**Background**

We supply motion units to builders of small dispensing, inspection and assembly machines. They want a ready-made single-axis ball screw stage, driven by a stepper motor, that they can bolt to a bed and wire to their own driver. Such units are often run into their end stops during commissioning, and are serviced by people with hand tools only.

**Goals**

- Stroke 200 mm, lying flat, with 25 kg centred on the load face.
- Thrust of 376 N at 50 mm/s, and 790 N at a crawl.
- Positioning within 0.15 mm over the stroke.
- 250 km of travel at 376 N before any bearing needs replacing.
- No damage when full motor torque drives the load against either end stop.
- The motor comes off without disturbing the screw's setting.

**Constraints**

- At most 420 mm long, 65 mm wide and 80 mm high with the motor, leads not counted. Under 3 kg.
- Motor: NEMA 23 face (pilot 38.1 mm, four M4 on a 47.14 mm square), 8 mm shaft. The shaft allows 75 N across and 15 N along. The same mounting must accept a NEMA 17 face (pilot 22 mm, four M3 on a 31 mm square).
- Supply: 24 V, from a driver set to 3 A rms a phase.
- Load face: four M4 threads on a 30 mm square.
- The bed's M4 screws come up in two rows 20 mm apart, at positions along the stage that differ by customer. Limit switches are fixed with M3 screws anywhere along the sides.
- Indoors, dry, light dust, 5 to 40 °C.
- 5,000 a year, as a middle-priced product. The maker is a CNC machine shop that assembles by hand. It has no casting or moulding, and special tooling must pay for itself within a year.

**Design reasoning**

**What 376 N asks of the drive**

I start with the screw's lead. At 5 mm a turn, 50 mm/s is 600 rpm, and 376 N takes 376 × 0.005 / (2π × 0.9) = 0.33 N m, or about 0.39 with 0.06 of drag, half of it allowed for the nut's preload. A 56 mm long NEMA 23 motor holds 1 N m at 3 A, and I estimate that 0.5 is left at 600 rpm. A 10 mm lead would halve the speed, but the 790 N push would then take 1.4 N m, more than this motor holds. With 5 mm, one full step is 0.025 mm. The 790 N push takes 0.7 N m at a crawl, or 0.76 with drag.

The worst case is a stall against a stop: 1 N m gives 2π × 1 × 0.9 / 0.005 = 1,130 N. I size the thrust path for that, in both directions.

**Getting under 80 mm high and 65 wide**

A motor beside the stage, with a belt, would be short but about 98 mm wide (42 + 56). In line, the stage is 377 mm long, which the limit allows. Two size 12 rails with the nut between them need 27 + 28 + 27 = 82 mm, so there is one rail under the screw: size 12 with a long block. A push at the load face, 15 mm above the screw, tips the block with 376 × 0.015 = 5.6 N m. Makers' tables give about 36 N m for this size.

If that rail stood on top of the 24 mm base, the motor's top would come to 80.7 mm. I sink it into a channel 28 mm wide and 9 deep, and the top comes down to 70.2. The 27 mm block then runs between the channel's walls with 0.5 mm a side.

The base is an extrusion in 6063-T6. At 305 mm each, 5,000 a year is 1.5 km, which should carry a die. The section brings the bed's nut slots, the switch slots, the slot for the rail's nuts and the core holes for the plates' screws without machining. The ends, the rail's seat and a few holes are still cut, and the screw holes tapped. In steel the same base would add 0.9 kg and take the stage to 3.1.

**Holding the screw both ways**

The motor's shaft allows 15 N along, so the screw needs its own thrust bearing. A pair of single-row 7000 bearings is 16 mm wide and 26 outside. One double-row 3800 is 7 wide and 19 outside, and allows about 1.8 kN at rest. It fits a 10 mm upright, and its retainer can enter the carriage's mouth at the end of travel. A laser-cut steel plate clamps the outer ring. A lock nut, sunk in the block's opening, clamps the inner ring on the screw's collar.

The support block is sawn from an extruded angle, with a 40 mm foot in the channel, four M4 screws and a dowel. The upright's weakest section, just above the foot, is 27 × 10 mm. A stall bends it with 1,130 × 18.5 N mm, which is 46 MPa, against a yield of about 170.

Between 5 and 40 °C the aluminium base and the steel screw change length by about 0.1 mm relative to each other. The far journal therefore slides in its bearing, a 6900 pressed into the end plate, with 1 mm to spare beyond the thread.

**A plain nut in a 42 mm carriage**

A flanged 1605 nut is 48 mm across. Even with flats that cut it to 40 high, its flange would strike the base's walls, whose tops are 18 below the axis. A cylindrical nut, 28 × 40, goes inside the carriage instead. Pushed toward the far end, it stands on a solid wall. Pulled toward the motor, it hangs on two flanged M3 screws whose flanges lap its rim by 1 mm. I estimate 1.5 kN of clamping from them, to be tested. The bore has 0.2 mm of play, so the nut centres on the screw before it is clamped.

The carriage comes from a hollow extrusion. Only 0.9 mm of wall is left above the bore, but the four load threads, 15 mm out, end in the solid metal beside it.

**Keeping side load off the motor**

The motor's front bearing and the thrust bearing are 50 mm apart. With a rigid sleeve on an 8 mm shaft, the stiffness is at most 12EI/L³ = 3,860 N/mm. An offset of 0.1 mm could then load the shaft with up to 390 N, reversing every turn, against 75 allowed. The fits and hole positions can add up to nearly 0.4 mm at worst.

I use an Oldham coupling: two aluminium clamp hubs with an acetal disc shut in between them. It takes 0.4 mm of offset and has 0.4 of end play. At 0.39 N m each tongue flank carries 0.39 / (2 × 0.0059) = 33 N. With dry friction of 0.2, that puts 19 N across the motor's shaft and 13 along it, whatever the offset. Hubs and disc are turned; grooves and tongues are milled, because their play is lost motion at the carriage.

The motor plate is milled from 8 mm bar, as is the end plate. It carries both motor faces. Its 22 mm bore lets the input hub through, so motor and hub come off together and the screw stays set. The disc, a wear part, then lifts out.

**Leads, assembly and service**

Nothing electrical moves. Four leads leave the motor's side and end in a keyed plug rated 10 A. Driver, switches and emergency stop belong to the host.

The rail slides in with its nuts hanging on their screws, then the support block goes on with its bearing. The carriage is screwed to the guide block before the nut goes in, because the nut covers those screws. Carriage and screw slide on together, and the lock nut is tightened while a hexagon key holds the screw's far end. The nut is clamped with the carriage near the support block, and the end plate with the carriage at the far end, so the rail places the screw. The coupling and motor come last, with a 0.8 mm feeler between the hubs.

**Check against the brief**

- Stroke: met, 204 mm between stops.
- Size: met, 377 × 57.4 × 70.3 mm over the lead grommet and label. Mass: met, about 2.2 kg by estimate.
- Payload: met. The 25 kg weigh 245 N, against about 5.9 kN in the guide's catalogue, and the 790 N push tips the block with 790 × 0.015 = 11.9 N m, against about 36.
- Thrust and speed: to be tested, since the margin rests on the motor's torque at 600 rpm from the 24 V supply.
- Positioning: to be tested. The coupling's play, up to 0.15 within its tolerances, is worth 2 × 0.15 / 7.3 × 5 / (2π) = 0.033, the thrust bearing's float is about 0.02, and temperature takes 0.046. A C7 screw may be 0.05 mm out in 300, and would bring these to 0.05 + 0.033 + 0.02 + 0.046 = 0.149, with the nut's own play on top. The screw is therefore class C5, 0.023 in 300, with a nut preloaded by oversize balls, which gives 0.023 + 0.033 + 0.02 + 0.046 = 0.122; it costs more and adds drag.
- Life: to be tested. With an equivalent load of 1.41 × 376 = 530 N, the thrust bearing works out at (2,100 / 530)³ million turns, about 310 km; the other bearings and the disc are unproven.
- End stops: to be tested. At the motor end the stall's 1,130 N hangs on the nut's two screws, the bearing's retainer and the lock nut, each clamped with only about 1.5 kN. At the far end it could pull each end-plate screw with 1,130 × 42 / 10 / 2 = 2.4 kN. There are no buffers, so a hit at full speed may do more. Its force has to be worked out before release, and buffers added if it exceeds the clamps' 1.5 kN.
- Motor shaft: met at rated thrust. If the disc runs dry, the shaft sees 26 N along at the 790 N push and 34 in a stall, so the 15 N limit is missed there. Across, a stall gives 48 N, within the limit. Grease should lower both. The disc is of PTFE-filled acetal, and the manual has it regreased every 50 km of travel, since even such acetal can run dry at 0.1 to 0.2. At an interval's end its friction must test below 15 × 0.0059 / 1 = 0.088; failing that, another type of coupling is needed.
- Motor removal: met. With its clamp screw's head, the input hub needs 21.3 mm of the 22 mm bore.
- Service with hand tools: hexagon keys fit the screws and a slotted tube key the lock nut. Whether the far bearing, a light press, can be driven out by hand is to be tested.
- NEMA 17: partly met. The face fits. Its pilot enters the 22 mm bore by about 0.8 mm, and 0.7 of that guides, because the 38.1 mm pilot's seat is only 1.7 mm deep and the bore's lead-in 0.1; with 2 and 0.3, only 0.2 would guide. Its screws go in from the base's side, so the motor plate must come off first, and its thinner shaft needs another input hub and may be only about 20 mm long, or it meets the screw's end. That hub isn't in the model yet, and the buyer must be asked whether so short a shaft will do.
- Load face, bed screws and switches: met, with four M4 threads on a 30 mm square, bottom slots 20 mm apart for M4 nuts, and full-length side slots for M3 nuts. The bed's nuts go in through two notches in the end plate, at the bottom slots' ends; entries 10.5 mm wide in the slots themselves would leave places where no bed screw can clamp. Four switch nuts lie in one side slot; the end plate or the motor plate must come off to add more.
- Temperature: to be tested with the positioning. The far journal slides, but from 20 °C, where its lead is measured, to 40 °C the steel screw itself grows by 200 × 20 × 0.0000115 = 0.046 mm over the stroke. Dust: only wipers protect the open screw, so the wear is to be tested.
- Price, and the payback of the three extrusion dies: not costed.

The screw can be driven backward and there is no brake, so this stage should not hold a load upright without power.

**Open points**

No release before thrust, positioning, life, the end stops, the disc's friction, the far bearing's removal by hand and the wear in dust have passed their tests, the force of a full-speed hit is worked out, the price and the dies' payback are costed, the NEMA 17 hub is drawn, and the buyer has answered on its motor's short shaft.

design.py (build123d, millimetres) builds the pieces and their assembly, and ends with product, the parts list, where each made piece names the folder of its shop programs. Its other words: bodies: what moves as one, the first standing still; joins: how the copies of a body hold; joints: a tree, each at 0 in the pose drawn; stops: copies that meet at the end of a range; couples: gears, screws, belts and cables; cables: drawn only; order: each copy with the way it comes from, and how far; show: about six seconds of the product at work; stands: false if it is held, hung or bolted down; mounted: what a wall, door or bench holds; carries: the load of its use; yearly: how many are made in a year; spec: the ratings, loads, sizes and flows of such a product; drives: what moves each axis; tools: tool points with their payload; unit: two parts of one bought reducer or screw; tolerances: datums, sizes and fits that matter, by piece. Part 1 of 2:

FILE: design.py
"""Single-axis stage: NEMA 23 stepper, 16 x 5 ball screw, size 12 rail, 200 mm stroke.

Pieces are built with their own z along the screw, y up and x across; along() stands them in the stage.
"""

import math

from build123d import *


# Layout, from the base's motor end and underside
AXIS_Z = 42
STROKE, CARRIAGE_L = 200, 60
OVERTRAVEL = 2  # past each end of the stroke, before metal meets
WIDTH = 42  # base, support block, end plate and carriage
CARRIAGE_X = 165
EDGE = 0.3  # broken edges and lead-ins
DIE_R = 0.4  # corners of the extrusions
SLIP = 0.05  # play of a register

# Screw sizes: pitch, tap drill, clearance hole, counterbore; head diameter, head height, key
PITCH = {2: 0.4, 2.5: 0.45, 3: 0.5, 4: 0.7}
TAP_DRILL = {2.5: 2.05, 3: 2.5, 4: 3.3}
CLEARANCE = {2.5: 2.9, 3: 3.4, 4: 4.5}
COUNTERBORE = {2.5: 5, 3: 6, 4: 7.5}
CAP_HEAD = {2.5: (4.5, 2.5, 2), 3: (5.5, 3, 2.5), 4: (7, 4, 3)}
BUTTON_HEAD = {2: (3.5, 1.2, 1.3), 2.5: (4.7, 1.4, 1.5), 3: (5.7, 1.65, 2), 4: (7.6, 2.2, 2.5)}
FLANGED_HEAD, HEAD_FLANGE = (5.2, 1.65, 2), (6.9, 0.7)  # ISO 7380-2 M3, and its flange
TIE_HEAD = (5.5, 2.4, 2)
SLOT_NUT = (10, 7, 3)  # M3 sliding nut: length, width, height
SENSOR_NUT, SENSOR_NUTS = (5.5, 5.5, 1.8), 4  # DIN 562 M3, left in the far side slot for the host's two switches

# Base
BASE_H = 24
CHANNEL_W = 28
FLOOR_Z, RAIL_SEAT_Z = 15, 13.5
SIDE_SLOT_Z = 17.5
SIDE_SLOT = (3.5, 1.3, 5.8, 2.6)  # mouth, lip, width and depth of the room behind it: for M3 square nuts
RAIL_SLOT = (3.5, 1.5, 7.4, 3.6)  # for the rail's sliding nuts
BOTTOM_SLOT, BOTTOM_SLOT_PITCH = (4.5, 1.6, 7.4, 3.6), 20  # for the host's M4 square nuts
NUT_ENTRY = (8, 6, 1.5)  # notches in the end plate that let those nuts into the slots' ends: width, height, corner radius
PORT_PITCH, PORT_Z = 33, 10  # core holes that the plates are screwed to
PORT_THREAD_L = 14
DOWEL_D, DOWEL_L, DOWEL_PITCH, DOWEL_Z = 3, 10, 35, 3.5
DOWEL_IN_BASE, DOWEL_IN_PLATE, DOWEL_DRILL = 6, 4.5, 2.8
DOWEL_PRESS, DOWEL_PLAY = 0.01, 0.1  # m6 pins: N7 in the base, and room to set the plates from the rail

# Motor plate and end plate
PLATE_T = 8
PLATE_CORNER_R = 1
PLATE_SINK = 4.3  # counterbores of the M4 heads
MOTOR_PLATE_W, MOTOR_PLATE_R = 56, 3
NEMA23_PITCH, NEMA23_PILOT, NEMA23_RECESS = 47.14, 38.1, 1.7  # NEMA 23 face; its pilot is 1.6 high
NEMA23_SEAT = NEMA23_PILOT + SLIP  # it centres the motor
NEMA17_PITCH, NEMA17_PILOT, NEMA17_SIDE, NEMA17_R, NEMA17_RECESS, NEMA17_SINK = 31, 22, 42.5, 4, 0.5, 3.3  # NEMA 17 face; shallow, to leave the pilot a wall
NEMA17_EDGE = 0.1  # the bore's lead-in: the NEMA 17 pilot enters it by only 0.8
END_PLATE_H = 56

# Support block
SUPPORT_X, SUPPORT_T, SUPPORT_TOP, SUPPORT_R = 31, 10, 56, 3
SUPPORT_GAP = 0.4  # over the base's walls, so that only the foot seats
FOOT_X, FOOT_W, FOOT_H, FOOT_SINK = 1, 27, 8.5, 4.5
FOOT_L = SUPPORT_X + SUPPORT_T - FOOT_X
ROOT_R = 0.8  # between foot and upright
FOOT_HOLES_X, FOOT_HOLE_PITCH = (12, 26), 18
TONGUE_H = 1.3  # lies in the rail's seat
FOOT_DOWEL = (FOOT_HOLE_PITCH / 2, SUPPORT_X + SUPPORT_T / 2)  # across, along the base: it backs the screws against thrust

BASE_L = SUPPORT_X + SUPPORT_T + STROKE + 2 * OVERTRAVEL + CARRIAGE_L

# Bearings: bore, outside, width, inner ring's outside. The fixed one, in the support block, is clamped by both rings and takes the thrust
# both ways; the screw slides in the end plate's
FIXED_BEARING = (10, 19, 7, 12.9)  # 3800, two rows in angular contact: C0 1.4 kN, which allows 1.8 kN of thrust
FIXED_SEAT = FIXED_BEARING[1] + 0.01  # the middle of H7
BEARING = (10, 22, 6, 13.8)  # 6900, with C3 play because its outer ring sits tight
BEARING_SEAT = BEARING[1] - 0.01  # the middle of M7
BEARING_OPENING = 16
LOCK_NUT_D, LOCK_NUT_L, LOCK_PITCH = 15, 4, 0.75  # M10 fine, sunk in the support block's opening
LOCK_SLOT = (2.5, 1)  # width and depth, for a slotted tube key

# Bearing retainer: at the end of travel it enters the carriage's mouth, and its ears the nut screws' counterbores
RETAINER_RING_D, RETAINER_PLATE_T = 26, 2.28  # 13 gauge sheet
RETAINER_PITCH, EAR_W, EAR_R = 23.2, 6, 1  # two M2.5
RETAINER_TAPPED_L, RETAINER_DRILLED_L = 6.5, 7.5
NIP = 0.2  # the bearing stands so far out of its seat

# Ball screw and nut, size 1605
SCREW_D, LEAD = 16, 5
BALL_CIRCLE_R, GROOVE_R = 8.1, 1.65
BALL_D = 3.175  # 1/8 inch
JOURNAL_D, JOURNAL_PLAY = BEARING[0], 0.01  # g6: both bearings slide on by hand
DRIVE_D, DRIVE_PLAY, DRIVE_JOURNAL_L = 9, 0.02, 27.5  # f7 in the coupling; its end, from the collar
CENTRE_HOLE, END_SOCKET = 3, (5, 5)  # the hexagon in the far end holds the screw while the lock nut is tightened
COLLAR_D, COLLAR_L = 12.5, 4  # the fixed bearing's shoulder
LOCK_THREAD = (6, 12)  # from and to, from the collar: it runs out under the bearing
FAR_GAP, FAR_JOURNAL_L = 1, 8  # room to grow between the thread's end and the far bearing
COLLAR_X = SUPPORT_X + SUPPORT_T + NIP
THREAD_X = COLLAR_X + COLLAR_L
THREAD_L = BASE_L - FAR_GAP - THREAD_X
NUT_D = 28
NUT_L, NUT_BORE = 40, 17  # the catalogue's cylindrical nut, without a flange
KEYWAY = (20, 4, 2.4)  # length, width, depth
GREASE_D, GREASE_Z, GREASE_ANGLE = 3, 14.5, 135  # it lies under one of the large holes in the carriage's top
NUT_EDGE, NUT_STEP_D, NUT_STEP = 0.2, 24, 0.5  # each end is a ground rim round a shallow step
WIPER_D, WIPER_T = 21, 4
WIPER_ZS = (NUT_STEP, NUT_L - NUT_STEP - WIPER_T)
WIPER_SET_L, WIPER_BITE = 3, 0.6  # an M3 set screw bites into each wiper
CIRCUITS, FIRST_CIRCUIT, CIRCUIT_BALLS = 3, 2, 16  # the first begins after two turns
CROSSOVER, CROSSOVER_LIFT = 70, 1.9  # degrees and height of the balls' way back over the crest
DEFLECTOR_L, DEFLECTOR_W, DEFLECTOR_SLANT = 14.5, 6, 23

# Rail and block, size 12 (MGN12H)
RAIL_W, RAIL_H, RAIL_L = 12, 8, 260
RAIL_PITCH, RAIL_HOLES, RAIL_FIRST_X = 25, 10, 61
RAIL_HOLE, RAIL_SINK = 3.5, 4.5  # for M3 cap screws
RAIL_END = (RAIL_L - (RAIL_HOLES - 1) * RAIL_PITCH) / 2
BLOCK_W, BLOCK_TOP, BLOCK_BOTTOM, BLOCK_L, BLOCK_GAP = 27, 13, 3, 32.4, 0.5
BLOCK_PITCH, BLOCK_THREAD_L = 20, 3.5
BLOCK_CAP_L, BLOCK_WIPER_T = 5.5, 1
BLOCK_SCREWS, WIPER_SCREW_L, WIPER_THREAD_L = [(-6, 10.6), (6, 10.6)], 10, 4.5  # M2, through wiper and end cap
OIL_HOLE, OIL_HOLE_Y = 2, 10.5  # at both ends, for a grease needle laid along the rail
RACE_X, RACE_Y, RACE_R, RETURN_R = 6.25, 5.4, 1.22, 2  # ball rows, and the radius on which they turn back
GUIDE_BALL_D, GUIDE_BALLS = 2.381, 30
RETAINER_D, RETAINER_X = 0.4, 4.8

# Carriage
CARRIAGE_H, CARRIAGE_TOP = 32, 15  # its top, over the screw's axis
LOAD_PITCH, SIDE_PITCH, SIDE_DROP = 30, 40, 4.5  # M4 holes in the top and the sides
TAPPED_L, DRILLED_L = 7.5, 9
NUT_PLAY = 0.2  # the nut centres on the screw before it is clamped
NUT_SEAT = NUT_D + NUT_PLAY
MOUTH_L = 5.5  # from the motor-side face to the nut's
NUT_SEAT_L, SCREW_OPENING = MOUTH_L + NUT_L, 18  # the nut stands on the wall at the far end
NUT_SCREW_PITCH, NUT_SCREW_SINK_D = 32.8, 7.2  # two M3 beside the bore: their flanges lap the nut's rim by 1 and clamp it on that wall
NUT_BAND = 0.03  # plus or minus: on the nut's length, and from the far wall to the counterbores' floors
NUT_NIP = 2 * NUT_BAND  # the nut stands so far over those floors, and never under them
NUT_SCREW_L, NUT_TAPPED_L, NUT_DRILLED_L = 12, 12.8, 14
NUT_RELIEF_D, NUT_RELIEF_L = 3.2, 6  # before the thread: it frees the screw's run-out, and lets the flange tilt onto nut and floor
HOLE_EDGE = 0.2  # the mouths of the holes in top and sides
KEY_SCREW_L = 8  # M4, from the far side into the nut's keyway
BLOCK_GRIP = 2  # metal under the heads of the block's screws
BLOCK_SEAT, REGISTER_W = RAIL_SEAT_Z + BLOCK_TOP - AXIS_Z, BLOCK_W + 2 * SLIP  # the block's register, 1.5 deep

# Oldham coupling: a clamp hub on each shaft, and shut in between them a disc whose two crossed tongues slide in their grooves
COUPLING_X, COUPLING_D, COUPLING_L, COUPLING_TURN = 1, 20, 25, 108
SLIT_W = 0.8
SEAM = 0.8
HUB_L = (COUPLING_L - SEAM) / 2
MOTOR_END, SCREW_END = -1, 1  # the hubs' sides of the seam
CLAMP_OFFSET, CLAMP_SEAT, CLAMP_Z = 7.1, 2.8, 7  # clamp screws: from the axis, from the slit to the head, and from the seam's middle
DISC_D, DISC_T = 17.6, 3
DISC_FLOAT, DISC_END_PLAY = 0.4, 0.2  # the offset that it takes between the shafts, and its room at each face
DISC_BORE = DRIVE_D + 2 * DISC_FLOAT
HUB_RECESS_D, HUB_RECESS = DISC_D + 2 * DISC_FLOAT, (DISC_T - SEAM) / 2 + DISC_END_PLAY
HUB_GROOVE, HUB_GROOVE_TURN = (18, 3.5, 1.3), 45  # length, width, corner radius; degrees from the slit
DISC_TONGUE_H, DISC_TONGUE_PLAY = 2, 0.08
DISC_TONGUE = (HUB_GROOVE[0] - 2 * DISC_FLOAT, HUB_GROOVE[1] - DISC_TONGUE_PLAY, HUB_GROOVE[2])

# Motor
MOTOR_SIDE, MOTOR_L, MOTOR_FLAT, MOTOR_RIB = 56.4, 56, 36, 21.3
FLANGE_T, FLANGE_R, FLANGE_HOLE = 5, 3.5, 5
FRONT_CAP_L, REAR_CAP_L, REAR_HOLE = 9, 12, 9
STACK_L = MOTOR_L - FRONT_CAP_L - REAR_CAP_L
PILOT_H = 1.6  # NEMA 23 pilot
SHAFT_D, SHAFT_L, SHAFT_FLAT_L = 8, 20.6, 15
TIE_PITCH, TIE_L, TIE_BORE, TIE_SINK = (50.8, 29), 50, 7.2, 2.8  # the counterbores break through the flange's sides
TIE_HOLE, TIE_THREAD_L = 3.2, 10
LABEL, LABEL_Z = (28, 12, 0.1), -29  # the rating label, blank
MOTOR_BEARING = (8, 22, 7, 12.5)  # 608
BEARING_SETBACK, WAVE_T = 1.5, 0.6  # from the stack's ends; wave washer as fitted
CAP_ROOM_D, CAP_BOSS_D, FRONT_ROOM_L, REAR_ROOM_L = 48.6, 28, 4.5, 8.5
STATOR_BORE, AIR_GAP, YOKE_R, SHOE_R, POLE_W, SHOE_ANGLE = 30, 0.1, 23, 16.8, 5.5, 32
POLES, POLE_TEETH, ROTOR_TEETH, TOOTH_GAP, TOOTH_DEPTH = 8, 5, 50, 1, 0.8
MAGNET_D, MAGNET_T = 20.8, 3
COIL_R, COIL_H, COIL_T, INSULATOR_T = 17, 5.4, 3.2, 0.8
HEAD_L = INSULATOR_T + COIL_T  # the coils' heads, past the stack
BOARD_T, BOARD_R = 1, 15
LEAD_D, LEAD_PITCH = 1.6, 2  # AWG 22
LEAD_Z = -FRONT_CAP_L - STACK_L - HEAD_L - BOARD_T - LEAD_D / 2
GROMMET = (10, 3.6)
PLUG_PIN = 1.14  # square
PLUG, PLUG_PITCH, PLUG_X, PLUG_Y = (15.8, 8.5, 13.5), 3.96, 190, 36  # JST VH, four ways
CONTACT, CONTACT_Y = (3, 4, 12), 3.2  # crimp contacts, and their height in the plug

UP = (Align.CENTER, Align.CENTER, Align.MIN)
DOWN = (Align.CENTER, Align.CENTER, Align.MAX)
ON_X = (Align.MIN, Align.CENTER)
ON_Y = (Align.CENTER, Align.MIN)


def pair(pitch, y=0.0):
    return [(-pitch / 2, y), (pitch / 2, y)]


def square(pitch):
    return pair(pitch, -pitch / 2) + pair(pitch, pitch / 2)


def facing_back(z=0.0):
    """The plane across the screw at z that looks toward the motor."""
    return Plane((0, 0, z), x_dir=(-1, 0, 0), z_dir=(0, 0, -1))


def facing_up(y):
    """The level plane at y; its own y runs toward the motor."""
    return Plane((0, y, 0), x_dir=(1, 0, 0), z_dir=(0, 1, 0))


def bore(d, depth, edge=EDGE):
    """A flat-bottomed bore with a lead-in, as a tool that goes down from z = 0."""
    with BuildPart(mode=Mode.PRIVATE) as tool:
        Cylinder(d / 2, depth, align=DOWN)
        Cone(d / 2, d / 2 + edge, edge, align=DOWN)
    return tool.part


def ring(inside, outside, height):
    with BuildPart() as part:
        Cylinder(outside / 2, height, align=UP)
        Hole(inside / 2)
    return part.part


def blind_thread(d, threaded, drilled):
    """A tapped hole, as a tool that goes down from z = 0."""
    with BuildPart(mode=Mode.PRIVATE) as tool:
        Cylinder(d / 2, threaded, align=DOWN)
        Cylinder(TAP_DRILL[d] / 2, drilled, align=DOWN)
    return tool.part


def t_slot(mouth, lip, width, depth):
    """A T-slot that opens at the origin and goes in along +y."""
    with BuildSketch(mode=Mode.PRIVATE) as slot:
        Rectangle(mouth, 3 * lip)
        with Locations((0, lip)):
            Rectangle(width, depth, align=ON_Y)
    return slot.sketch


def plate_outline(width, height, top_r):
    """A plate that stands on the floor, round the screw's axis."""
    with BuildSketch(mode=Mode.PRIVATE) as outline:
        with Locations((0, -AXIS_Z)):
            Rectangle(width, height, align=ON_Y)
        fillet(outline.vertices().group_by(Axis.Y)[0], PLATE_CORNER_R)
        fillet(outline.vertices().group_by(Axis.Y)[-1], top_r)
    return outline.sketch


PORTS = pair(PORT_PITCH, PORT_Z - AXIS_Z)
DOWELS = pair(DOWEL_PITCH, DOWEL_Z - AXIS_Z)
FOOT_HOLES = [(y, x) for x in FOOT_HOLES_X for y, _ in pair(FOOT_HOLE_PITCH)]  # across, along the base
WIPER_SETS = [facing_up(WIPER_D / 2 - WIPER_BITE + WIPER_SET_L).location * Pos(0, -z - WIPER_T / 2) for z in WIPER_ZS]
CONTACTS = [((k - 1.5) * PLUG_PITCH, CONTACT_Y) for k in range(4)]
TIES = pair(TIE_PITCH[0], -TIE_PITCH[1] / 2) + pair(TIE_PITCH[0], TIE_PITCH[1] / 2)


# Made pieces

def base_section():
    """The extrusion, before the rail's seat is milled."""
    with BuildSketch(mode=Mode.PRIVATE) as section:
        Rectangle(WIDTH, BASE_H, align=ON_Y)
        with Locations((0, FLOOR_Z)):
            Rectangle(CHANNEL_W, BASE_H, align=ON_Y, mode=Mode.SUBTRACT)
        with Locations(Location((-WIDTH / 2, SIDE_SLOT_Z), -90), Location((WIDTH / 2, SIDE_SLOT_Z), 90)):
            add(t_slot(*SIDE_SLOT), mode=Mode.SUBTRACT)
        with Locations(Location((0, RAIL_SEAT_Z), 180)):
            add(t_slot(*RAIL_SLOT), mode=Mode.SUBTRACT)
        with Locations(*pair(BOTTOM_SLOT_PITCH)):
            add(t_slot(*BOTTOM_SLOT), mode=Mode.SUBTRACT)
        fillet(section.vertices(), DIE_R)
        with Locations(*pair(PORT_PITCH, PORT_Z)):
            Circle(TAP_DRILL[4] / 2, mode=Mode.SUBTRACT)
    return section.sketch


def make_base():
    with BuildPart() as base:
        extrude(base_section(), BASE_L, dir=(0, 0, 1))
        with BuildSketch():  # seat of the size 12 rail
            with Locations((0, RAIL_SEAT_Z)):
                Rectangle(RAIL_W + SLIP, BASE_H, align=ON_Y)
            with Locations((0, FLOOR_Z - EDGE)):
                Trapezoid(RAIL_W + SLIP, EDGE, 135, align=ON_Y)
        extrude(amount=BASE_L, mode=Mode.SUBTRACT)
        for end in (facing_back(), Plane.XY.offset(BASE_L)):
            with Locations(end):
                with Locations(*pair(PORT_PITCH, PORT_Z)):
                    Cylinder(4 / 2, PORT_THREAD_L, align=DOWN, mode=Mode.SUBTRACT)
                with Locations(*pair(DOWEL_PITCH, DOWEL_Z)):
                    add(bore(DOWEL_D - DOWEL_PRESS, DOWEL_IN_BASE), mode=Mode.SUBTRACT)
        with Locations(facing_up(FLOOR_Z)):  # M4, through to the bottom slots
            with Locations(*[(across, -x) for across, x in FOOT_HOLES]):
                Cylinder(4 / 2, FLOOR_Z - BOTTOM_SLOT[1] - 1, align=DOWN, mode=Mode.SUBTRACT)
            with Locations((FOOT_DOWEL[0], -FOOT_DOWEL[1])):
                add(bore(DOWEL_D - DOWEL_PRESS, DOWEL_IN_BASE), mode=Mode.SUBTRACT)
    return base.part


def make_motor_plate():
    with BuildPart() as plate:
        extrude(plate_outline(MOTOR_PLATE_W, AXIS_Z + MOTOR_PLATE_W / 2, MOTOR_PLATE_R), PLATE_T, dir=(0, 0, 1))
        chamfer(plate.edges().filter_by(Plane.XY), EDGE)
        with BuildSketch():
            RectangleRounded(NEMA17_SIDE, NEMA17_SIDE, NEMA17_R)
        extrude(amount=NEMA17_RECESS, mode=Mode.SUBTRACT)
        with Locations(facing_back(NEMA17_RECESS)):
            add(bore(NEMA23_SEAT, NEMA23_RECESS - NEMA17_RECESS), mode=Mode.SUBTRACT)
        with Locations(facing_back(NEMA23_RECESS)):
            add(bore(NEMA17_PILOT, PLATE_T, NEMA17_EDGE), mode=Mode.SUBTRACT)
        with Locations(facing_back()):
            with Locations(*square(NEMA23_PITCH)):
                Hole(4 / 2)
            with Locations(*PORTS):
                CounterBoreHole(CLEARANCE[4] / 2, COUNTERBORE[4] / 2, PLATE_SINK)
        with Locations(Plane.XY.offset(PLATE_T)):
            with Locations(*square(NEMA17_PITCH)):
                CounterBoreHole(CLEARANCE[3] / 2, COUNTERBORE[3] / 2, NEMA17_SINK)
            with Locations(*DOWELS):
                add(bore(DOWEL_D + DOWEL_PLAY, DOWEL_IN_PLATE), mode=Mode.SUBTRACT)
    return plate.part


def make_end_plate():
    with BuildPart() as plate:
        extrude(plate_outline(WIDTH, END_PLATE_H, PLATE_CORNER_R), PLATE_T, dir=(0, 0, 1))
        chamfer(plate.edges().filter_by(Plane.XY), EDGE)
        with BuildSketch():  # the bed's nuts go in here
            with Locations(*pair(BOTTOM_SLOT_PITCH, -AXIS_Z)):
                RectangleRounded(NUT_ENTRY[0], 2 * NUT_ENTRY[1], NUT_ENTRY[2])
        extrude(amount=PLATE_T, mode=Mode.SUBTRACT)
        with Locations(facing_back()):
            add(bore(BEARING_SEAT, BEARING[2]), mode=Mode.SUBTRACT)  # seat of a 6900 bearing
            Hole(BEARING_OPENING / 2)
            with Locations(*DOWELS):
                add(bore(DOWEL_D + DOWEL_PLAY, DOWEL_IN_PLATE), mode=Mode.SUBTRACT)
        with Locations(Plane.XY.offset(PLATE_T)):
            with Locations(*PORTS):
                CounterBoreHole(CLEARANCE[4] / 2, COUNTERBORE[4] / 2, PLATE_SINK)
    return plate.part


def support_section():
    """The angle that it is sawn from: its x is the height over the screw's axis, its y runs along the screw."""
    low, foot, top = (z - AXIS_Z for z in (FLOOR_Z - TONGUE_H, FLOOR_Z + FOOT_H, SUPPORT_TOP))
    with BuildSketch(mode=Mode.PRIVATE) as section:
        with Locations((low, 0)):
            Rectangle(top - low, SUPPORT_T, align=(Align.MIN, Align.MAX))
            Rectangle(foot - low, FOOT_L, align=(Align.MIN, Align.MAX))
        root, *corners = section.vertices().sort_by_distance((foot, -SUPPORT_T))
        fillet(corners, DIE_R)
        fillet(section.vertices().sort_by_distance(root)[0], ROOT_R)
    return section.sketch


def make_support_block():
    """Its origin is on the axis, in the face toward the thread."""
    sole, shoulder = FLOOR_Z - AXIS_Z, BASE_H + SUPPORT_GAP - AXIS_Z
    with BuildPart() as block:
        extrude(Plane.YZ * support_section(), WIDTH / 2, both=True)
        with BuildSketch() as outline:  # upright, foot and tongue
            with Locations((0, shoulder)):
                Rectangle(WIDTH, SUPPORT_TOP - AXIS_Z - shoulder, align=ON_Y)
            fillet(outline.vertices().group_by(Axis.Y)[-1], SUPPORT_R)
            with Locations((0, sole)):
                Rectangle(FOOT_W, shoulder - sole, align=ON_Y)
            chamfer(outline.vertices().group_by(Axis.Y)[0], EDGE)
            with Locations((0, sole - TONGUE_H)):
                Rectangle(RAIL_W, TONGUE_H, align=ON_Y)
            chamfer(outline.vertices().group_by(Axis.Y)[0], EDGE)
        extrude(amount=-FOOT_L, mode=Mode.INTERSECT)
        add(bore(FIXED_SEAT, FIXED_BEARING[2] - NIP), mode=Mode.SUBTRACT)  # seat of a 3800 bearing
        Hole(BEARING_OPENING / 2)
        with Locations(*pair(RETAINER_PITCH)):
            add(blind_thread(2.5, RETAINER_TAPPED_L, RETAINER_DRILLED_L), mode=Mode.SUBTRACT)
        with Locations(Plane((FOOT_DOWEL[0], sole, FOOT_DOWEL[1] - SUPPORT_X - SUPPORT_T), z_dir=(0, -1, 0))):
            add(bore(DOWEL_D + DOWEL_PLAY, DOWEL_IN_PLATE), mode=Mode.SUBTRACT)
        with Locations(facing_up(sole + FOOT_H)):
            with Locations(*[(across, SUPPORT_X + SUPPORT_T - x) for across, x in FOOT_HOLES]):
                Cylinder(COUNTERBORE[4] / 2, FOOT_SINK, align=DOWN, mode=Mode.SUBTRACT)
                Cylinder(CLEARANCE[4] / 2, FOOT_H, align=DOWN, mode=Mode.SUBTRACT)
    return block.part


def make_carriage():
    """Its origin is on the axis, at half its length."""
    half, bottom = CARRIAGE_L / 2, CARRIAGE_TOP - CARRIAGE_H
    with BuildPart() as carriage:
        with Locations((0, CARRIAGE_TOP - CARRIAGE_H / 2)):
            Box(WIDTH, CARRIAGE_H, CARRIAGE_L)
        chamfer(carriage.edges(), EDGE)
        with BuildSketch():  # register of the size 12 block
            with Locations((0, bottom)):
                Rectangle(REGISTER_W, BLOCK_SEAT - bottom, align=ON_Y)
                Trapezoid(REGISTER_W + 2 * EDGE, EDGE, 45, align=ON_Y)
        extrude(amount=half, both=True, mode=Mode.SUBTRACT)
        with Locations(facing_back(-half)):
            add(bore(NUT_SEAT, NUT_SEAT_L), mode=Mode.SUBTRACT)  # seat of a cylindrical 1605 nut
        with Locations((0, 0, half)):
            add(bore(SCREW_OPENING, CARRIAGE_L), mode=Mode.SUBTRACT)
        with Locations(facing_back(MOUTH_L + NUT_NIP - half)):
            with Locations(*pair(NUT_SCREW_PITCH)):
                Cylinder(NUT_SCREW_SINK_D / 2, MOUTH_L + NUT_NIP, align=UP, mode=Mode.SUBTRACT)
                Cylinder(NUT_RELIEF_D / 2, NUT_RELIEF_L, align=DOWN, mode=Mode.SUBTRACT)
                add(blind_thread(3, NUT_TAPPED_L, NUT_DRILLED_L), mode=Mode.SUBTRACT)
        with Locations(Plane.YZ.offset(WIDTH / 2)):  # the key screw's
            add(bore(4, WIDTH / 2, HOLE_EDGE), mode=Mode.SUBTRACT)
        with Locations(facing_up(CARRIAGE_TOP)):
            with Locations(*square(BLOCK_PITCH)):  # the heads lie under the nut
                add(bore(COUNTERBORE[3], CARRIAGE_TOP - BLOCK_SEAT - BLOCK_GRIP, HOLE_EDGE), mode=Mode.SUBTRACT)
                Hole(CLEARANCE[3] / 2)
        tapped = [facing_up(CARRIAGE_TOP) * Pos(p) for p in square(LOAD_PITCH)]
        for side in (-1, 1):  # for a sensor's flag
            tapped += [Plane((side * WIDTH / 2, CARRIAGE_TOP - SIDE_DROP, z), z_dir=(side, 0, 0)) for z, _ in pair(SIDE_PITCH)]
        with Locations(*tapped):
            add(blind_thread(4, TAPPED_L, DRILLED_L), mode=Mode.SUBTRACT)
            Cone(4 / 2, 4 / 2 + HOLE_EDGE, HOLE_EDGE, align=DOWN, mode=Mode.SUBTRACT)
    return carriage.part


def coupling_hub(shaft_d, end):
    """Its origin is in the middle of the seam, and its slit lies along +x."""
    with BuildPart() as hub:
        with Locations(Plane((0, 0, end * COUPLING_L / 2), x_dir=(1, 0, 0), z_dir=(0, 0, end))):
            Cylinder(COUPLING_D / 2, HUB_L, align=DOWN)
            chamfer(hub.edges().sort_by(Axis((0, 0, 0), (0, 0, end)))[-1], EDGE)
            add(bore(shaft_d, HUB_L), mode=Mode.SUBTRACT)
        rim = Plane((0, 0, end * SEAM / 2), x_dir=(1, 0, 0), z_dir=(0, 0, -end))
        with Locations(rim):
            add(bore(HUB_RECESS_D, HUB_RECESS), mode=Mode.SUBTRACT)
        with BuildSketch(rim.offset(-HUB_RECESS)):
            RectangleRounded(*HUB_GROOVE, rotation=HUB_GROOVE_TURN)
        extrude(amount=-DISC_TONGUE_H, mode=Mode.SUBTRACT)
        with BuildSketch(rim):
            Rectangle(COUPLING_D, SLIT_W, align=ON_X)
        extrude(amount=-HUB_L, mode=Mode.SUBTRACT)
        with Locations(facing_up(CLAMP_SEAT)):
            with Locations((CLAMP_OFFSET, -end * CLAMP_Z)):
                Cylinder(COUNTERBORE[2.5] / 2, COUPLING_D, align=UP, mode=Mode.SUBTRACT)
                Cylinder(CLEARANCE[2.5] / 2, CLAMP_SEAT, align=DOWN, mode=Mode.SUBTRACT)
                Cylinder(2.5 / 2, COUPLING_D, align=DOWN, mode=Mode.SUBTRACT)
    return hub.part


def make_coupling():
    return coupling_hub(DRIVE_D, SCREW_END)


def make_coupling_input_hub():
    return coupling_hub(SHAFT_D, MOTOR_END)


def make_coupling_disc():
    """The tongue toward the motor lies along x, the one toward the screw along y."""
    with BuildPart() as disc:
        Cylinder(DISC_D / 2, DISC_T)
        for face, turn in ((facing_back(-DISC_T / 2), 0), (Plane.XY.offset(DISC_T / 2), 90)):
            with BuildSketch(face):
                RectangleRounded(*DISC_TONGUE, rotation=turn)
            extrude(amount=DISC_TONGUE_H)
        levels = disc.edges().group_by(Axis.Z)
        chamfer(levels[0] + levels[-1], EDGE)
        Hole(DISC_BORE / 2)
    return disc.part


def retainer_section():
    """A ring with two ears."""
    with BuildSketch(mode=Mode.PRIVATE) as section:
        Circle(RETAINER_RING_D / 2)
        SlotCenterToCenter(RETAINER_PITCH, EAR_W)
        fillet([v for v in section.vertices() if abs(v.Y) > 1 and abs(math.hypot(v.X, v.Y) - RETAINER_RING_D / 2) < 0.001], EAR_R)
        Circle(BEARING_OPENING / 2, mode=Mode.SUBTRACT)
        with Locations(*pair(RETAINER_PITCH)):
            Circle(CLEARANCE[2.5] / 2, mode=Mode.SUBTRACT)
    return section.sketch


def make_bearing_retainer():
    with BuildPart() as plate:
        extrude(retainer_section(), RETAINER_PLATE_T, dir=(0, 0, 1))
    return plate.part


def make_lock_nut():
    """Its origin is in the face that bears on the inner ring."""
    with BuildPart() as nut:
        Cylinder(LOCK_NUT_D / 2, LOCK_NUT_L, align=DOWN)
        chamfer(nut.edges().sort_by(Axis.Z)[-1], EDGE)
        Hole(JOURNAL_D / 2)
        with Locations((0, 0, -LOCK_NUT_L)):
            Box(LOCK_NUT_D, *LOCK_SLOT, align=UP, mode=Mode.SUBTRACT)
    return nut.part


# Ball screw unit

def ball_grooves(length):
    """One turn of the right-hand ball groove for each lead, from before z = 0 to past length."""
    with BuildPart(mode=Mode.PRIVATE) as turn:
        with BuildLine() as helix:
            Helix(LEAD, LEAD, BALL_CIRCLE_R)
        with BuildSketch(Plane.XZ):
            with Locations((BALL_CIRCLE_R, 0)):
                Circle(GROOVE_R)
        sweep(path=helix.line, is_frenet=True)
    return [Pos(0, 0, k * LEAD) * turn.part for k in range(-1, math.ceil(length / LEAD) + 1)]


def make_ball_screw():
    """Its origin is where the ball thread begins."""
    with BuildPart() as screw:
        Cylinder(SCREW_D / 2, THREAD_L, align=UP, rotation=(0, 0, 90))
        add(ball_grooves(THREAD_L), mode=Mode.SUBTRACT)
        Cylinder(COLLAR_D / 2, COLLAR_L, align=DOWN)
        with Locations((0, 0, -COLLAR_L)):
            Cylinder((JOURNAL_D - JOURNAL_PLAY) / 2, LOCK_THREAD[0], align=DOWN)
            Cylinder((DRIVE_D - DRIVE_PLAY) / 2, DRIVE_JOURNAL_L, align=DOWN)
        with Locations((0, 0, -COLLAR_L - LOCK_THREAD[0])):
            Cylinder(JOURNAL_D / 2, LOCK_THREAD[1] - LOCK_THREAD[0], align=DOWN)
        with Locations((0, 0, THREAD_L)):
            Cylinder((JOURNAL_D - JOURNAL_PLAY) / 2, FAR_JOURNAL_L, align=UP)
        rims = screw.edges().filter_by(GeomType.CIRCLE).group_by(Axis.Z)
        chamfer([*rims[0], rims[1].sort_by(SortBy.RADIUS)[-1], *rims[-1]], 0.4)
        with Locations((0, 0, -COLLAR_L - DRIVE_JOURNAL_L)):
            Cone(CENTRE_HOLE / 2, 0, CENTRE_HOLE, align=UP, mode=Mode.SUBTRACT)
        with BuildSketch(Plane.XY.offset(THREAD_L + FAR_JOURNAL_L)):
            RegularPolygon(END_SOCKET[0] / 2, 6, major_radius=False)
        extrude(amount=-END_SOCKET[1], mode=Mode.SUBTRACT)
    return screw.part


def ball_way(angle):
    """A ball's middle in its circuit: on the helix, but lifted back over the crest round 0 degrees."""
    angle = (angle + 180) % 360 - 180
    t = min(max(angle / CROSSOVER + 0.5, 0), 1)
    r = BALL_CIRCLE_R + CROSSOVER_LIFT * math.sin(math.pi * t)
    z = LEAD * (angle / 360 + 1 - t * t * (3 - 2 * t))
    return Vector(r * math.cos(math.radians(angle)), r * math.sin(math.radians(angle)), z)


def circuits():
    """Evenly round the nut, with the keyway between two of them."""
    turns = [(k + 0.5) / CIRCUITS for k in range(CIRCUITS)]
    return [Pos(0, 0, LEAD * (FIRST_CIRCUIT + k + turn)) * Rot(0, 0, 360 * turn) for k, turn in enumerate(turns)]


def deflector_window():
    with BuildPart(mode=Mode.PRIVATE) as window:
        with BuildSketch(Plane.YZ):
            with Locations((0, LEAD / 2)):
                SlotOverall(DEFLECTOR_L, DEFLECTOR_W, rotation=-DEFLECTOR_SLANT)
        extrude(amount=NUT_D)
    return window.part


def make_ball_nut():
    with BuildPart() as nut:
        Cylinder(NUT_D / 2, NUT_L, align=UP)
        chamfer(nut.edges().filter_by(GeomType.CIRCLE), NUT_EDGE)
        with BuildSketch(Plane.YZ.offset(NUT_D / 2)):
            with Locations((0, NUT_L / 2)):
                SlotOverall(*KEYWAY[:2], rotation=90)
        extrude(amount=-KEYWAY[2], mode=Mode.SUBTRACT)
        with Locations(Pos(0, 0, GREASE_Z) * Rot(0, 0, GREASE_ANGLE) * Rot(0, 90, 0)):
            Cylinder(GREASE_D / 2, NUT_D, align=UP, mode=Mode.SUBTRACT)
        Cylinder(NUT_BORE / 2, NUT_L, align=UP, rotation=(0, 0, 90), mode=Mode.SUBTRACT)
        with Locations(facing_back(), Plane.XY.offset(NUT_L)):
            add(bore(NUT_STEP_D, NUT_STEP), mode=Mode.SUBTRACT)
            with Locations((0, 0, -NUT_STEP)):
                add(bore(WIPER_D, WIPER_T), mode=Mode.SUBTRACT)
        with Locations(*WIPER_SETS):
            Cylinder(3 / 2, 2 * WIPER_SET_L, mode=Mode.SUBTRACT)
        add(ball_grooves(NUT_L), mode=Mode.SUBTRACT)
        with Locations(*circuits()):
            add(deflector_window(), mode=Mode.SUBTRACT)
    return nut.part


def make_nut_deflector():
    with BuildPart() as deflector:
        with Locations((0, 0, LEAD / 2)):
            Cylinder(NUT_D / 2 - 0.5, 2 * DEFLECTOR_L, rotation=(0, 0, 180))
            Cylinder(NUT_BORE / 2, 2 * DEFLECTOR_L, rotation=(0, 0, 180), mode=Mode.SUBTRACT)
        add(deflector_window(), mode=Mode.INTERSECT)
        with BuildLine() as way:
            Spline(*[ball_way(a) for a in range(-CROSSOVER, CROSSOVER + 1, 14)])
        with BuildSketch(Plane(way.line @ 0, z_dir=way.line % 0)):
            Circle(GROOVE_R + 0.15)
        sweep(path=way.line, mode=Mode.SUBTRACT)
    return deflector.part


def make_nut_balls():
    with BuildPart() as balls:
        with BuildLine() as way:
            Spline(*[ball_way(a) for a in range(0, 360, 5)], periodic=True)
        with Locations(*[way.line @ (k / CIRCUIT_BALLS) for k in range(CIRCUIT_BALLS)]):
            Sphere(BALL_D / 2)
    return balls.part


def make_nut_wiper():
    with BuildPart() as wiper:
        Cylinder(WIPER_D / 2, WIPER_T, align=UP)
        Hole((SCREW_D + 0.2) / 2)
        with Locations(Pos(0, 0, -NUT_STEP) * WIPER_SETS[0]):
            Cylinder(3 / 2, WIPER_SET_L, align=DOWN, mode=Mode.SUBTRACT)
    return wiper.part


# Guide unit: y = 0 is the rail's underside

def rail_section(play=0.0):
    with BuildSketch(mode=Mode.PRIVATE) as section:
        Rectangle(RAIL_W + 2 * play, RAIL_H + play, align=ON_Y)
        chamfer(section.vertices(), EDGE)
        with Locations(*pair(2 * RACE_X, RACE_Y)):
            Circle(RACE_R - play, mode=Mode.SUBTRACT)
    return section.sketch


def block_section():
    with BuildSketch(mode=Mode.PRIVATE) as section:
        with Locations((0, BLOCK_BOTTOM)):
            Rectangle(BLOCK_W, BLOCK_TOP - BLOCK_BOTTOM, align=ON_Y)
        chamfer(section.vertices(), EDGE)
        with Locations((0, BLOCK_TOP)):
            Rectangle(RAIL_W, 2 * EDGE, mode=Mode.SUBTRACT)
    return section.sketch


def make_rail():
    with BuildPart() as rail:
        with BuildSketch():
            add(rail_section())
            with Locations(*pair(2 * RETAINER_X, RACE_Y)):
                Rectangle(2 * RETAINER_D, 2 * RETAINER_D, mode=Mode.SUBTRACT)
        extrude(amount=RAIL_L)
        with Locations(facing_up(RAIL_H)):
            with Locations(*[(0, -RAIL_END - k * RAIL_PITCH) for k in range(RAIL_HOLES)]):
                Hole(RAIL_HOLE / 2)
                add(bore(COUNTERBORE[3], RAIL_SINK), mode=Mode.SUBTRACT)
    return rail.part


def make_guide_block():
    with BuildPart() as block:
        with BuildSketch():
            add(block_section())
            Rectangle(RAIL_W + 2 * BLOCK_GAP, RAIL_H + BLOCK_GAP, align=ON_Y, mode=Mode.SUBTRACT)
            with Locations(*pair(2 * RACE_X, RACE_Y), *pair(2 * RACE_X + 4 * RETURN_R, RACE_Y)):
                Circle(RACE_R, mode=Mode.SUBTRACT)
        extrude(amount=BLOCK_L / 2, both=True)
        with Locations(facing_up(BLOCK_TOP)):
            with Locations(*square(BLOCK_PITCH)):
                Hole(3 / 2, BLOCK_THREAD_L + 1)
        with Locations(facing_back(-BLOCK_L / 2), Plane.XY.offset(BLOCK_L / 2)):
            with Locations(*BLOCK_SCREWS):
                Hole(2 / 2, WIPER_THREAD_L + 1)
    return block.part


def make_guide_end_cap():
    with BuildPart() as cap:
        with BuildSketch():
            add(block_section())
            with Locations((0, BLOCK_TOP)):
                Rectangle(BLOCK_W, 2 * EDGE, mode=Mode.SUBTRACT)
            Rectangle(RAIL_W + 2 * BLOCK_GAP, RAIL_H + BLOCK_GAP, align=ON_Y, mode=Mode.SUBTRACT)
            with Locations(*BLOCK_SCREWS):
                Circle(2.2 / 2, mode=Mode.SUBTRACT)
            with Locations((0, OIL_HOLE_Y)):
                Circle(OIL_HOLE / 2, mode=Mode.SUBTRACT)
        extrude(amount=BLOCK_CAP_L)
        with Locations(facing_up(RACE_Y)):
            with Locations(*pair(2 * (RACE_X + RETURN_R))):
                Torus(RETURN_R, RACE_R + 0.1, rotation=(0, 0, 90), mode=Mode.SUBTRACT)
        with Locations((0, RACE_Y, BLOCK_CAP_L)):  # the retainers latch here
            Box(2 * (RACE_X + 2 * RETURN_R), RETAINER_D, RETAINER_D, align=DOWN, mode=Mode.SUBTRACT)
    return cap.part


def make_guide_wiper():
    with BuildPart() as wiper:
        with BuildSketch():
            add(block_section())
            with Locations((0, BLOCK_TOP)):
                Rectangle(BLOCK_W, 2 * EDGE, mode=Mode.SUBTRACT)
            add(rail_section(SLIP), mode=Mode.SUBTRACT)
            with Locations(*BLOCK_SCREWS):
                Circle(2.2 / 2, mode=Mode.SUBTRACT)
            with Locations((0, OIL_HOLE_Y)):
                Circle(OIL_HOLE / 2, mode=Mode.SUBTRACT)
        extrude(amount=BLOCK_WIPER_T)
    return wiper.part


def make_guide_balls():
    with BuildPart() as balls:
        with BuildSketch(Plane.XZ, mode=Mode.PRIVATE) as loop:
            SlotCenterToCenter(BLOCK_L, 2 * RETURN_R, rotation=90)
        with Locations(*[loop.sketch.wire() @ (k / GUIDE_BALLS) for k in range(GUIDE_BALLS)]):
            Sphere(GUIDE_BALL_D / 2)
    return balls.part


def make_guide_retainer():
    half, hook = BLOCK_L / 2 + BLOCK_CAP_L - RETAINER_D / 2, 2 * RETURN_R
    with BuildPart() as wire:
        with BuildLine() as way:
            FilletPolyline((hook, 0, -half), (0, 0, -half), (0, 0, half), (hook, 0, half), radius=RETAINER_D)
        with BuildSketch(Plane(way.line @ 0, z_dir=way.line % 0)):
            Circle(RETAINER_D / 2)
        sweep(path=way.line)
    return wire.part


# Motor unit: z = 0 is the flange's face

def motor_outline():
    """The square of stack and caps, its corners notched for the fixing screws."""
    half, flat = MOTOR_SIDE / 2, MOTOR_FLAT / 2
    with BuildSketch(mode=Mode.PRIVATE) as outline:
        Rectangle(MOTOR_SIDE, MOTOR_FLAT)
        Rectangle(MOTOR_FLAT, MOTOR_SIDE)
        Rectangle(2 * MOTOR_RIB, 2 * MOTOR_RIB)
        for corner, radius in (((MOTOR_RIB, MOTOR_RIB), 2), ((flat, MOTOR_RIB), 1.2), ((flat, half), 1)):
            fillet([v for v in outline.vertices() if math.dist(sorted((abs(v.X), abs(v.Y))), corner) < 0.01], radius)
    return outline.sketch


def sector(inside, outside, angle):
    """A piece of a ring, round +x."""
    with BuildSketch(mode=Mode.PRIVATE) as piece:
        Circle(outside)
        Circle(inside, mode=Mode.SUBTRACT)
        rise = 2 * outside * math.tan(math.radians(angle / 2))
        Polygon((0, 0), (2 * outside, -rise), (2 * outside, rise), align=None, mode=Mode.INTERSECT)
    return piece.sketch


def make_motor_front_cap():
    with BuildPart() as cap:
        with BuildSketch():
            RectangleRounded(MOTOR_SIDE, MOTOR_SIDE, FLANGE_R)
            with Locations(*square(NEMA23_PITCH)):
                Circle(FLANGE_HOLE / 2, mode=Mode.SUBTRACT)
        extrude(amount=-FLANGE_T)
        chamfer(cap.faces().sort_by(Axis.Z)[-1].outer_wire().edges(), 0.5)
        extrude(Pos(0, 0, -FLANGE_T) * motor_outline(), FRONT_CAP_L - FLANGE_T, dir=(0, 0, -1))
        chamfer(cap.edges().group_by(Axis.Z)[0], EDGE)  # the seam to the stack
        Cylinder((NEMA23_PILOT - SLIP) / 2, PILOT_H, align=UP)
        with BuildSketch(Plane.XY.offset(-FRONT_CAP_L)):
            Circle(CAP_ROOM_D / 2)
            Circle(CAP_BOSS_D / 2, mode=Mode.SUBTRACT)
        extrude(amount=FRONT_ROOM_L, mode=Mode.SUBTRACT)
        with Locations((0, 0, -FRONT_CAP_L)):
            Cylinder(CAP_ROOM_D / 2, BEARING_SETBACK, align=UP, mode=Mode.SUBTRACT)
            Cylinder(MOTOR_BEARING[1] / 2, BEARING_SETBACK + MOTOR_BEARING[2], align=UP, mode=Mode.SUBTRACT)
        Hole(MOTOR_BEARING[3] / 2 + 0.5)
        with Locations(*TIES):
            CounterBoreHole(TIE_HOLE / 2, TIE_BORE / 2, TIE_SINK)
    return cap.part


def make_motor_rear_cap():
    """Its origin is in the motor's back face."""
    with BuildPart() as cap:
        extrude(motor_outline(), REAR_CAP_L, dir=(0, 0, 1))
        chamfer(cap.edges().group_by(Axis.Z)[0], 0.5)
        chamfer(cap.edges().group_by(Axis.Z)[-1], EDGE)  # the seam to the stack
        with Locations(facing_back()):
            add(bore(REAR_HOLE, REAR_CAP_L), mode=Mode.SUBTRACT)
        with BuildSketch(Plane.XY.offset(REAR_CAP_L)):
            Circle(CAP_ROOM_D / 2)
            Circle(CAP_BOSS_D / 2, mode=Mode.SUBTRACT)
        extrude(amount=-REAR_ROOM_L, mode=Mode.SUBTRACT)
        with Locations((0, 0, REAR_CAP_L)):
            Hole(CAP_ROOM_D / 2, BEARING_SETBACK)
            Hole(MOTOR_BEARING[1] / 2, BEARING_SETBACK + MOTOR_BEARING[2] + WAVE_T)
            with Locations(*TIES):
                Hole(3 / 2, TIE_THREAD_L)
        with Locations((MOTOR_SIDE / 2, 0, MOTOR_L + LEAD_Z)):
            Box(12, *GROMMET, mode=Mode.SUBTRACT)
    return cap.part


def make_motor_stator():
    tooth_pitch = 360 / ROTOR_TEETH
    gaps = POLE_TEETH - 1
    with BuildPart() as stator:
        with BuildSketch():
            add(motor_outline())
            RegularPolygon(YOKE_R, POLES, major_radius=False, rotation=180 / POLES, mode=Mode.SUBTRACT)
            with PolarLocations(0, POLES):
                add(sector(STATOR_BORE / 2, SHOE_R, SHOE_ANGLE))
            with PolarLocations(SHOE_R - 0.5, POLES):
                Rectangle(YOKE_R - SHOE_R + 1, POLE_W, align=ON_X)
            for pole in range(POLES):
                with PolarLocations(STATOR_BORE / 2, gaps, pole * 360 / POLES - tooth_pitch * (gaps - 1) / 2, tooth_pitch * gaps):
                    Rectangle(2 * TOOTH_DEPTH, TOOTH_GAP, mode=Mode.SUBTRACT)
            with Locations(*TIES):
                Circle(TIE_HOLE / 2, mode=Mode.SUBTRACT)
        extrude(amount=STACK_L / 2, both=True)
    return stator.part


def make_motor_insulator():
    rim = CAP_ROOM_D / 2 - 0.1
    with BuildPart() as insulator:
        with BuildSketch():
            Circle(rim)
            Circle(rim - 0.7, mode=Mode.SUBTRACT)
            with PolarLocations(0, POLES):
                add(sector(SHOE_R - 1.2, SHOE_R, SHOE_ANGLE))
        extrude(amount=HEAD_L)
        with BuildSketch():
            with PolarLocations(SHOE_R - 0.5, POLES):
                Rectangle(rim - SHOE_R + 0.2, POLE_W, align=ON_X)
        extrude(amount=INSULATOR_T)
    return insulator.part


def make_motor_coil():
    """On the pole that points along +x."""
    with BuildPart() as coil:
        with BuildSketch(Plane.YZ.offset(COIL_R)):
            RectangleRounded(POLE_W + 0.4 + 2 * COIL_T, STACK_L + 2 * HEAD_L, COIL_T)
            Rectangle(POLE_W + 0.4, STACK_L + 2 * INSULATOR_T, mode=Mode.SUBTRACT)
        extrude(amount=COIL_H)
    return coil.part

def make_motor_shaft():
    with BuildPart() as shaft:
        with Locations((0, 0, SHAFT_L)):
            Cylinder(SHAFT_D / 2, SHAFT_L + MOTOR_L - 1.5, align=DOWN)
        chamfer(shaft.edges().filter_by(GeomType.CIRCLE), 0.4)
        with Locations((SHAFT_D / 2, 0, SHAFT_L)):
            Box(1, SHAFT_D, SHAFT_FLAT_L, align=DOWN, mode=Mode.SUBTRACT)
    return shaft.part


def make_motor_rotor_half():
    """Its origin is in the middle of the magnet; its hub spaces the bearing."""
    r = STATOR_BORE / 2 - AIR_GAP
    with BuildPart() as half:
        with BuildSketch(Plane.XY.offset(MAGNET_T / 2)):
            Circle(r)
            with PolarLocations(r, ROTOR_TEETH):
                Rectangle(2 * TOOTH_DEPTH, TOOTH_GAP, mode=Mode.SUBTRACT)
        extrude(amount=(STACK_L - MAGNET_T) / 2)
        with Locations((0, 0, STACK_L / 2)):
            Cylinder(MOTOR_BEARING[3] / 2, BEARING_SETBACK, align=UP)
        Hole(SHAFT_D / 2)
    return half.part


def make_motor_magnet():
    return ring(SHAFT_D, MAGNET_D, MAGNET_T)


def make_motor_wave_washer():
    return ring(MOTOR_BEARING[1] - 5, MOTOR_BEARING[1] - 0.4, WAVE_T)


def make_motor_lead_board():
    with BuildPart() as board:
        extrude(sector(BOARD_R, CAP_ROOM_D / 2 - 0.1, 2 * 360 / POLES), BOARD_T, dir=(0, 0, -1))
    return board.part


def make_motor_grommet():
    with BuildPart() as grommet:
        with BuildSketch(Plane.YZ.offset(MOTOR_SIDE / 2)):
            RectangleRounded(GROMMET[0] + 2, GROMMET[1] + 2, 1)
        extrude(amount=1)
        with BuildSketch(Plane.YZ.offset(MOTOR_SIDE / 2)):
            Rectangle(*GROMMET)
        extrude(amount=(CAP_ROOM_D - MOTOR_SIDE) / 2)
        with Locations(Plane.YZ.offset(MOTOR_SIDE)):
            with GridLocations(LEAD_PITCH, 0, 4, 1):
                Hole(LEAD_D / 2 + 0.05, MOTOR_SIDE)
    return grommet.part


def make_motor_label():
    with BuildPart() as label:
        with BuildSketch(facing_up(0)):
            RectangleRounded(*LABEL[:2], 0.5)
        extrude(amount=LABEL[2])
    return label.part


def make_motor_plug():
    """It lies on y = 0; the leads come in at z = 0, and two ribs key it."""
    width, height, length = PLUG
    with BuildPart() as plug:
        with BuildSketch():
            Rectangle(width, height - 1.5, align=ON_Y)
            with Locations(*pair(2 * PLUG_PITCH)):
                Rectangle(1, height, align=ON_Y)
        extrude(amount=length)
        with Locations(*CONTACTS):
            Box(*CONTACT, align=UP, mode=Mode.SUBTRACT)
            Box(PLUG_PIN + 0.4, PLUG_PIN + 0.4, length, align=UP, mode=Mode.SUBTRACT)
    return plug.part


def make_plug_contact():
    """A barrel that is crimped on the lead, and a socket for the driver's square pin."""
    with BuildPart() as contact:
        Box(*CONTACT, align=UP)
        Cylinder(LEAD_D / 2, CONTACT[2] / 2, align=UP, mode=Mode.SUBTRACT)
        Box(PLUG_PIN, PLUG_PIN, CONTACT[2], align=UP, mode=Mode.SUBTRACT)
    return contact.part


# Standard parts

def make_inner_ring(size):
    inside, _, width, land = size
    return ring(inside, land, width)


def make_outer_ring(size):
    _, outside, width, land = size
    with BuildPart() as outer:
        Cylinder(outside / 2, width, align=UP)
        chamfer(outer.edges().filter_by(GeomType.CIRCLE), EDGE)
        with Locations((0, 0, 0), (0, 0, width - EDGE)):
            Cylinder(outside / 2 - 1.5, EDGE, align=UP, mode=Mode.SUBTRACT)
        Hole(land / 2 + 0.05)
    return outer.part


def socket_screw(d, length, head, rounded=False):
    across, high, key = head
    with BuildPart() as screw:
        Cylinder(across / 2, high, align=UP)
        if rounded:
            fillet(screw.edges().sort_by(Axis.Z)[-1], high * 0.8)
        else:
            chamfer(screw.edges().sort_by(Axis.Z)[-1], d / 12)
        Cylinder(d / 2, length, align=DOWN)
        chamfer(screw.edges().sort_by(Axis.Z)[0], d / 8)
        with BuildSketch(Plane.XY.offset(high)):
            RegularPolygon(key / 2, 6, major_radius=False)
        extrude(amount=-0.55 * high, mode=Mode.SUBTRACT)
    return screw.part


def make_cap_screw(d, length):
    return socket_screw(d, length, CAP_HEAD[d])


def make_button_screw(d, length):
    return socket_screw(d, length, BUTTON_HEAD[d], rounded=True)


def make_nut_screw():
    across, high, key = FLANGED_HEAD
    with BuildPart() as screw:
        Cylinder(across / 2, high, align=UP)
        fillet(screw.edges().sort_by(Axis.Z)[-1], high / 2)
        Cylinder(HEAD_FLANGE[0] / 2, HEAD_FLANGE[1], align=UP)
        Cylinder(3 / 2, NUT_SCREW_L, align=DOWN)
        chamfer(screw.edges().sort_by(Axis.Z)[0], 3 / 8)
        with BuildSketch(Plane.XY.offset(high)):
            RegularPolygon(key / 2, 6, major_radius=False)
        extrude(amount=-0.55 * high, mode=Mode.SUBTRACT)
    return screw.part


def make_set_screw(d, length):
    with BuildPart() as screw:
        Cylinder(d / 2, length, align=DOWN)
        chamfer(screw.edges().sort_by(Axis.Z)[0], d / 8)
        with BuildSketch():
            RegularPolygon(d / 4, 6, major_radius=False)
        extrude(amount=-length / 2, mode=Mode.SUBTRACT)
    return screw.part


def make_slot_nut():
    with BuildPart() as nut:
        Box(*SLOT_NUT, align=DOWN)
        chamfer(nut.edges().filter_by(Axis.X).group_by(Axis.Z)[-1], EDGE)
        Hole(3 / 2)
    return nut.part


def make_sensor_nut():
    with BuildPart() as nut:
        Box(*SENSOR_NUT)
        Hole(3 / 2)
    return nut.part


def make_dowel():
    with BuildPart() as dowel:
        Cylinder(DOWEL_D / 2, DOWEL_L, align=UP)
        chamfer(dowel.edges().filter_by(GeomType.CIRCLE), EDGE)
    return dowel.part


def along(x, z=AXIS_Z, y=0.0):
    """Stands a piece in the stage with its own z along +x and its own y up."""
    return Location(Plane((x, y, z), x_dir=(0, 1, 0), z_dir=(1, 0, 0)))


BACK = Rot(0, 180, 0)  # end for end
UPRIGHT = Rot(-90, 0, 0)  # a screw's head up
MOTOR_AT = along(-PLATE_T)
STACK_AT = MOTOR_AT * Pos(0, 0, -FRONT_CAP_L - STACK_L / 2)
CARRIAGE_AT = along(CARRIAGE_X)
BLOCK_AT = along(CARRIAGE_X, RAIL_SEAT_Z)
NUT_X = CARRIAGE_X - CARRIAGE_L / 2 + MOUTH_L
COUPLING_AT = along(COUPLING_X + COUPLING_L / 2) * Rot(0, 0, COUPLING_TURN)
RAIL_XS = [RAIL_FIRST_X + k * RAIL_PITCH for k in range(RAIL_HOLES)]
FIXED_AT = along(COLLAR_X - FIXED_BEARING[2])
SENSOR_NUT_AT = Pos(BASE_L, WIDTH / 2 - SIDE_SLOT[1] - SIDE_SLOT[3] / 2, SIDE_SLOT_Z - (SIDE_SLOT[2] - SENSOR_NUT[1]) / 2) * UPRIGHT
ENDS = (Location(), BACK)

if __name__ == "__main__":
    dowel, slot_nut, sensor_nut = make_dowel(), make_slot_nut(), make_sensor_nut()
    support_screw, plate_screw = make_cap_screw(4, 12), make_cap_screw(4, 16)
    rail_screw, clamp_screw = make_cap_screw(3, 8), make_cap_screw(2.5, 8)
    block_screw, retainer_screw, motor_screw = make_button_screw(3, 5), make_button_screw(2.5, 8), make_button_screw(4, 12)
    deflector, nut_balls, nut_wiper = make_nut_deflector(), make_nut_balls(), make_nut_wiper()
    set_screw, nut_screw = make_set_screw(3, WIPER_SET_L), make_nut_screw()
    end_cap, guide_wiper, guide_balls, retainer = make_guide_end_cap(), make_guide_wiper(), make_guide_balls(), make_guide_retainer()
    wiper_screw = make_button_screw(2, WIPER_SCREW_L)
    coil, insulator, rotor_half = make_motor_coil(), make_motor_insulator(), make_motor_rotor_half()
    motor_outer, motor_inner = make_outer_ring(MOTOR_BEARING), make_inner_ring(MOTOR_BEARING)
    tie_screw, contact = socket_screw(3, TIE_L, TIE_HEAD), make_plug_contact()
    assembly = Compound(children=[
        along(0, 0) * make_base(),  # Base-1
        MOTOR_AT * make_motor_plate(),  # Motor plate-1
        along(BASE_L) * make_end_plate(),  # End plate-1
        along(SUPPORT_X + SUPPORT_T) * make_support_block(),  # Support block-1
        CARRIAGE_AT * make_carriage(),  # Carriage-1
        COUPLING_AT * make_coupling(),  # Coupling-1
        COUPLING_AT * make_coupling_input_hub(),  # Coupling input hub-1
        COUPLING_AT * Rot(0, 0, HUB_GROOVE_TURN) * make_coupling_disc(),  # Coupling disc-1
        *[along(x) * Pos(p) * dowel for x in (DOWEL_IN_BASE - DOWEL_L, BASE_L - DOWEL_IN_BASE) for p in DOWELS],  # Dowel
        Pos(FOOT_DOWEL[1], FOOT_DOWEL[0], FLOOR_Z - DOWEL_IN_BASE) * dowel,  # Dowel-5
        *[SENSOR_NUT_AT * Pos(-(k + 1) * (SENSOR_NUT[0] + 1), 0) * sensor_nut for k in range(SENSOR_NUTS)],  # Sensor nut
        *[along(PLATE_SINK - PLATE_T) * Pos(p) * BACK * plate_screw for p in PORTS],  # Plate screw
        *[along(BASE_L + PLATE_T - PLATE_SINK) * Pos(p) * plate_screw for p in PORTS],  # Plate screw
        *[Pos(x, y, FLOOR_Z + FOOT_H - FOOT_SINK) * support_screw for y, x in FOOT_HOLES],  # Support screw
        *[MOTOR_AT * Pos(*p, -FLANGE_T) * BACK * motor_screw for p in square(NEMA23_PITCH)],  # Motor screw
        *[COUPLING_AT * Pos(CLAMP_OFFSET, CLAMP_SEAT, end * CLAMP_Z) * UPRIGHT * clamp_screw for end in (MOTOR_END, SCREW_END)],  # Clamp screw
        FIXED_AT * make_outer_ring(FIXED_BEARING),  # Fixed bearing outer ring-1
        FIXED_AT * make_inner_ring(FIXED_BEARING),  # Fixed bearing inner ring-1
        FIXED_AT * make_lock_nut(),  # Lock nut-1
        along(COLLAR_X) * make_bearing_retainer(),  # Bearing retainer-1
        *[along(COLLAR_X + RETAINER_PLATE_T) * Pos(p) * retainer_screw for p in pair(RETAINER_PITCH)],  # Bearing screw
        along(BASE_L) * make_outer_ring(BEARING),  # Bearing outer ring-1
        along(BASE_L) * make_inner_ring(BEARING),  # Bearing inner ring-1
        along(THREAD_X) * Rot(0, 0, (THREAD_X - NUT_X) * 360 / LEAD) * make_ball_screw(),  # Ball screw-1
        along(NUT_X) * make_ball_nut(),  # Ball nut-1
        *[along(NUT_X) * place * deflector for place in circuits()],  # Nut deflector
        *[along(NUT_X) * place * nut_balls for place in circuits()],  # Nut ball circuit
        *[along(NUT_X + z) * nut_wiper for z in WIPER_ZS],  # Nut wiper
        *[along(NUT_X) * place * set_screw for place in WIPER_SETS],  # Nut set screw
        *[along(NUT_X) * Pos(p) * BACK * nut_screw for p in pair(NUT_SCREW_PITCH)],  # Nut screw
        Pos(CARRIAGE_X, NUT_D / 2 - KEYWAY[2] + KEY_SCREW_L, AXIS_Z) * UPRIGHT * make_set_screw(4, KEY_SCREW_L),  # Key screw-1
        along(RAIL_FIRST_X - RAIL_END, RAIL_SEAT_Z) * make_rail(),  # Rail-1
        *[Pos(x, 0, RAIL_SEAT_Z + RAIL_H - RAIL_SINK) * rail_screw for x in RAIL_XS],  # Rail screw
        *[Pos(x, 0, RAIL_SEAT_Z - RAIL_SLOT[1]) * slot_nut for x in RAIL_XS],  # Slot nut
        BLOCK_AT * make_guide_block(),  # Guide block-1
        *[BLOCK_AT * end * Pos(0, 0, BLOCK_L / 2) * end_cap for end in ENDS],  # Guide end cap
        *[BLOCK_AT * end * Pos(0, 0, BLOCK_L / 2 + BLOCK_CAP_L) * guide_wiper for end in ENDS],  # Guide wiper
        *[BLOCK_AT * end * Pos(*p, BLOCK_L / 2 + BLOCK_CAP_L + BLOCK_WIPER_T) * wiper_screw for end in ENDS for p in BLOCK_SCREWS],  # Guide wiper screw
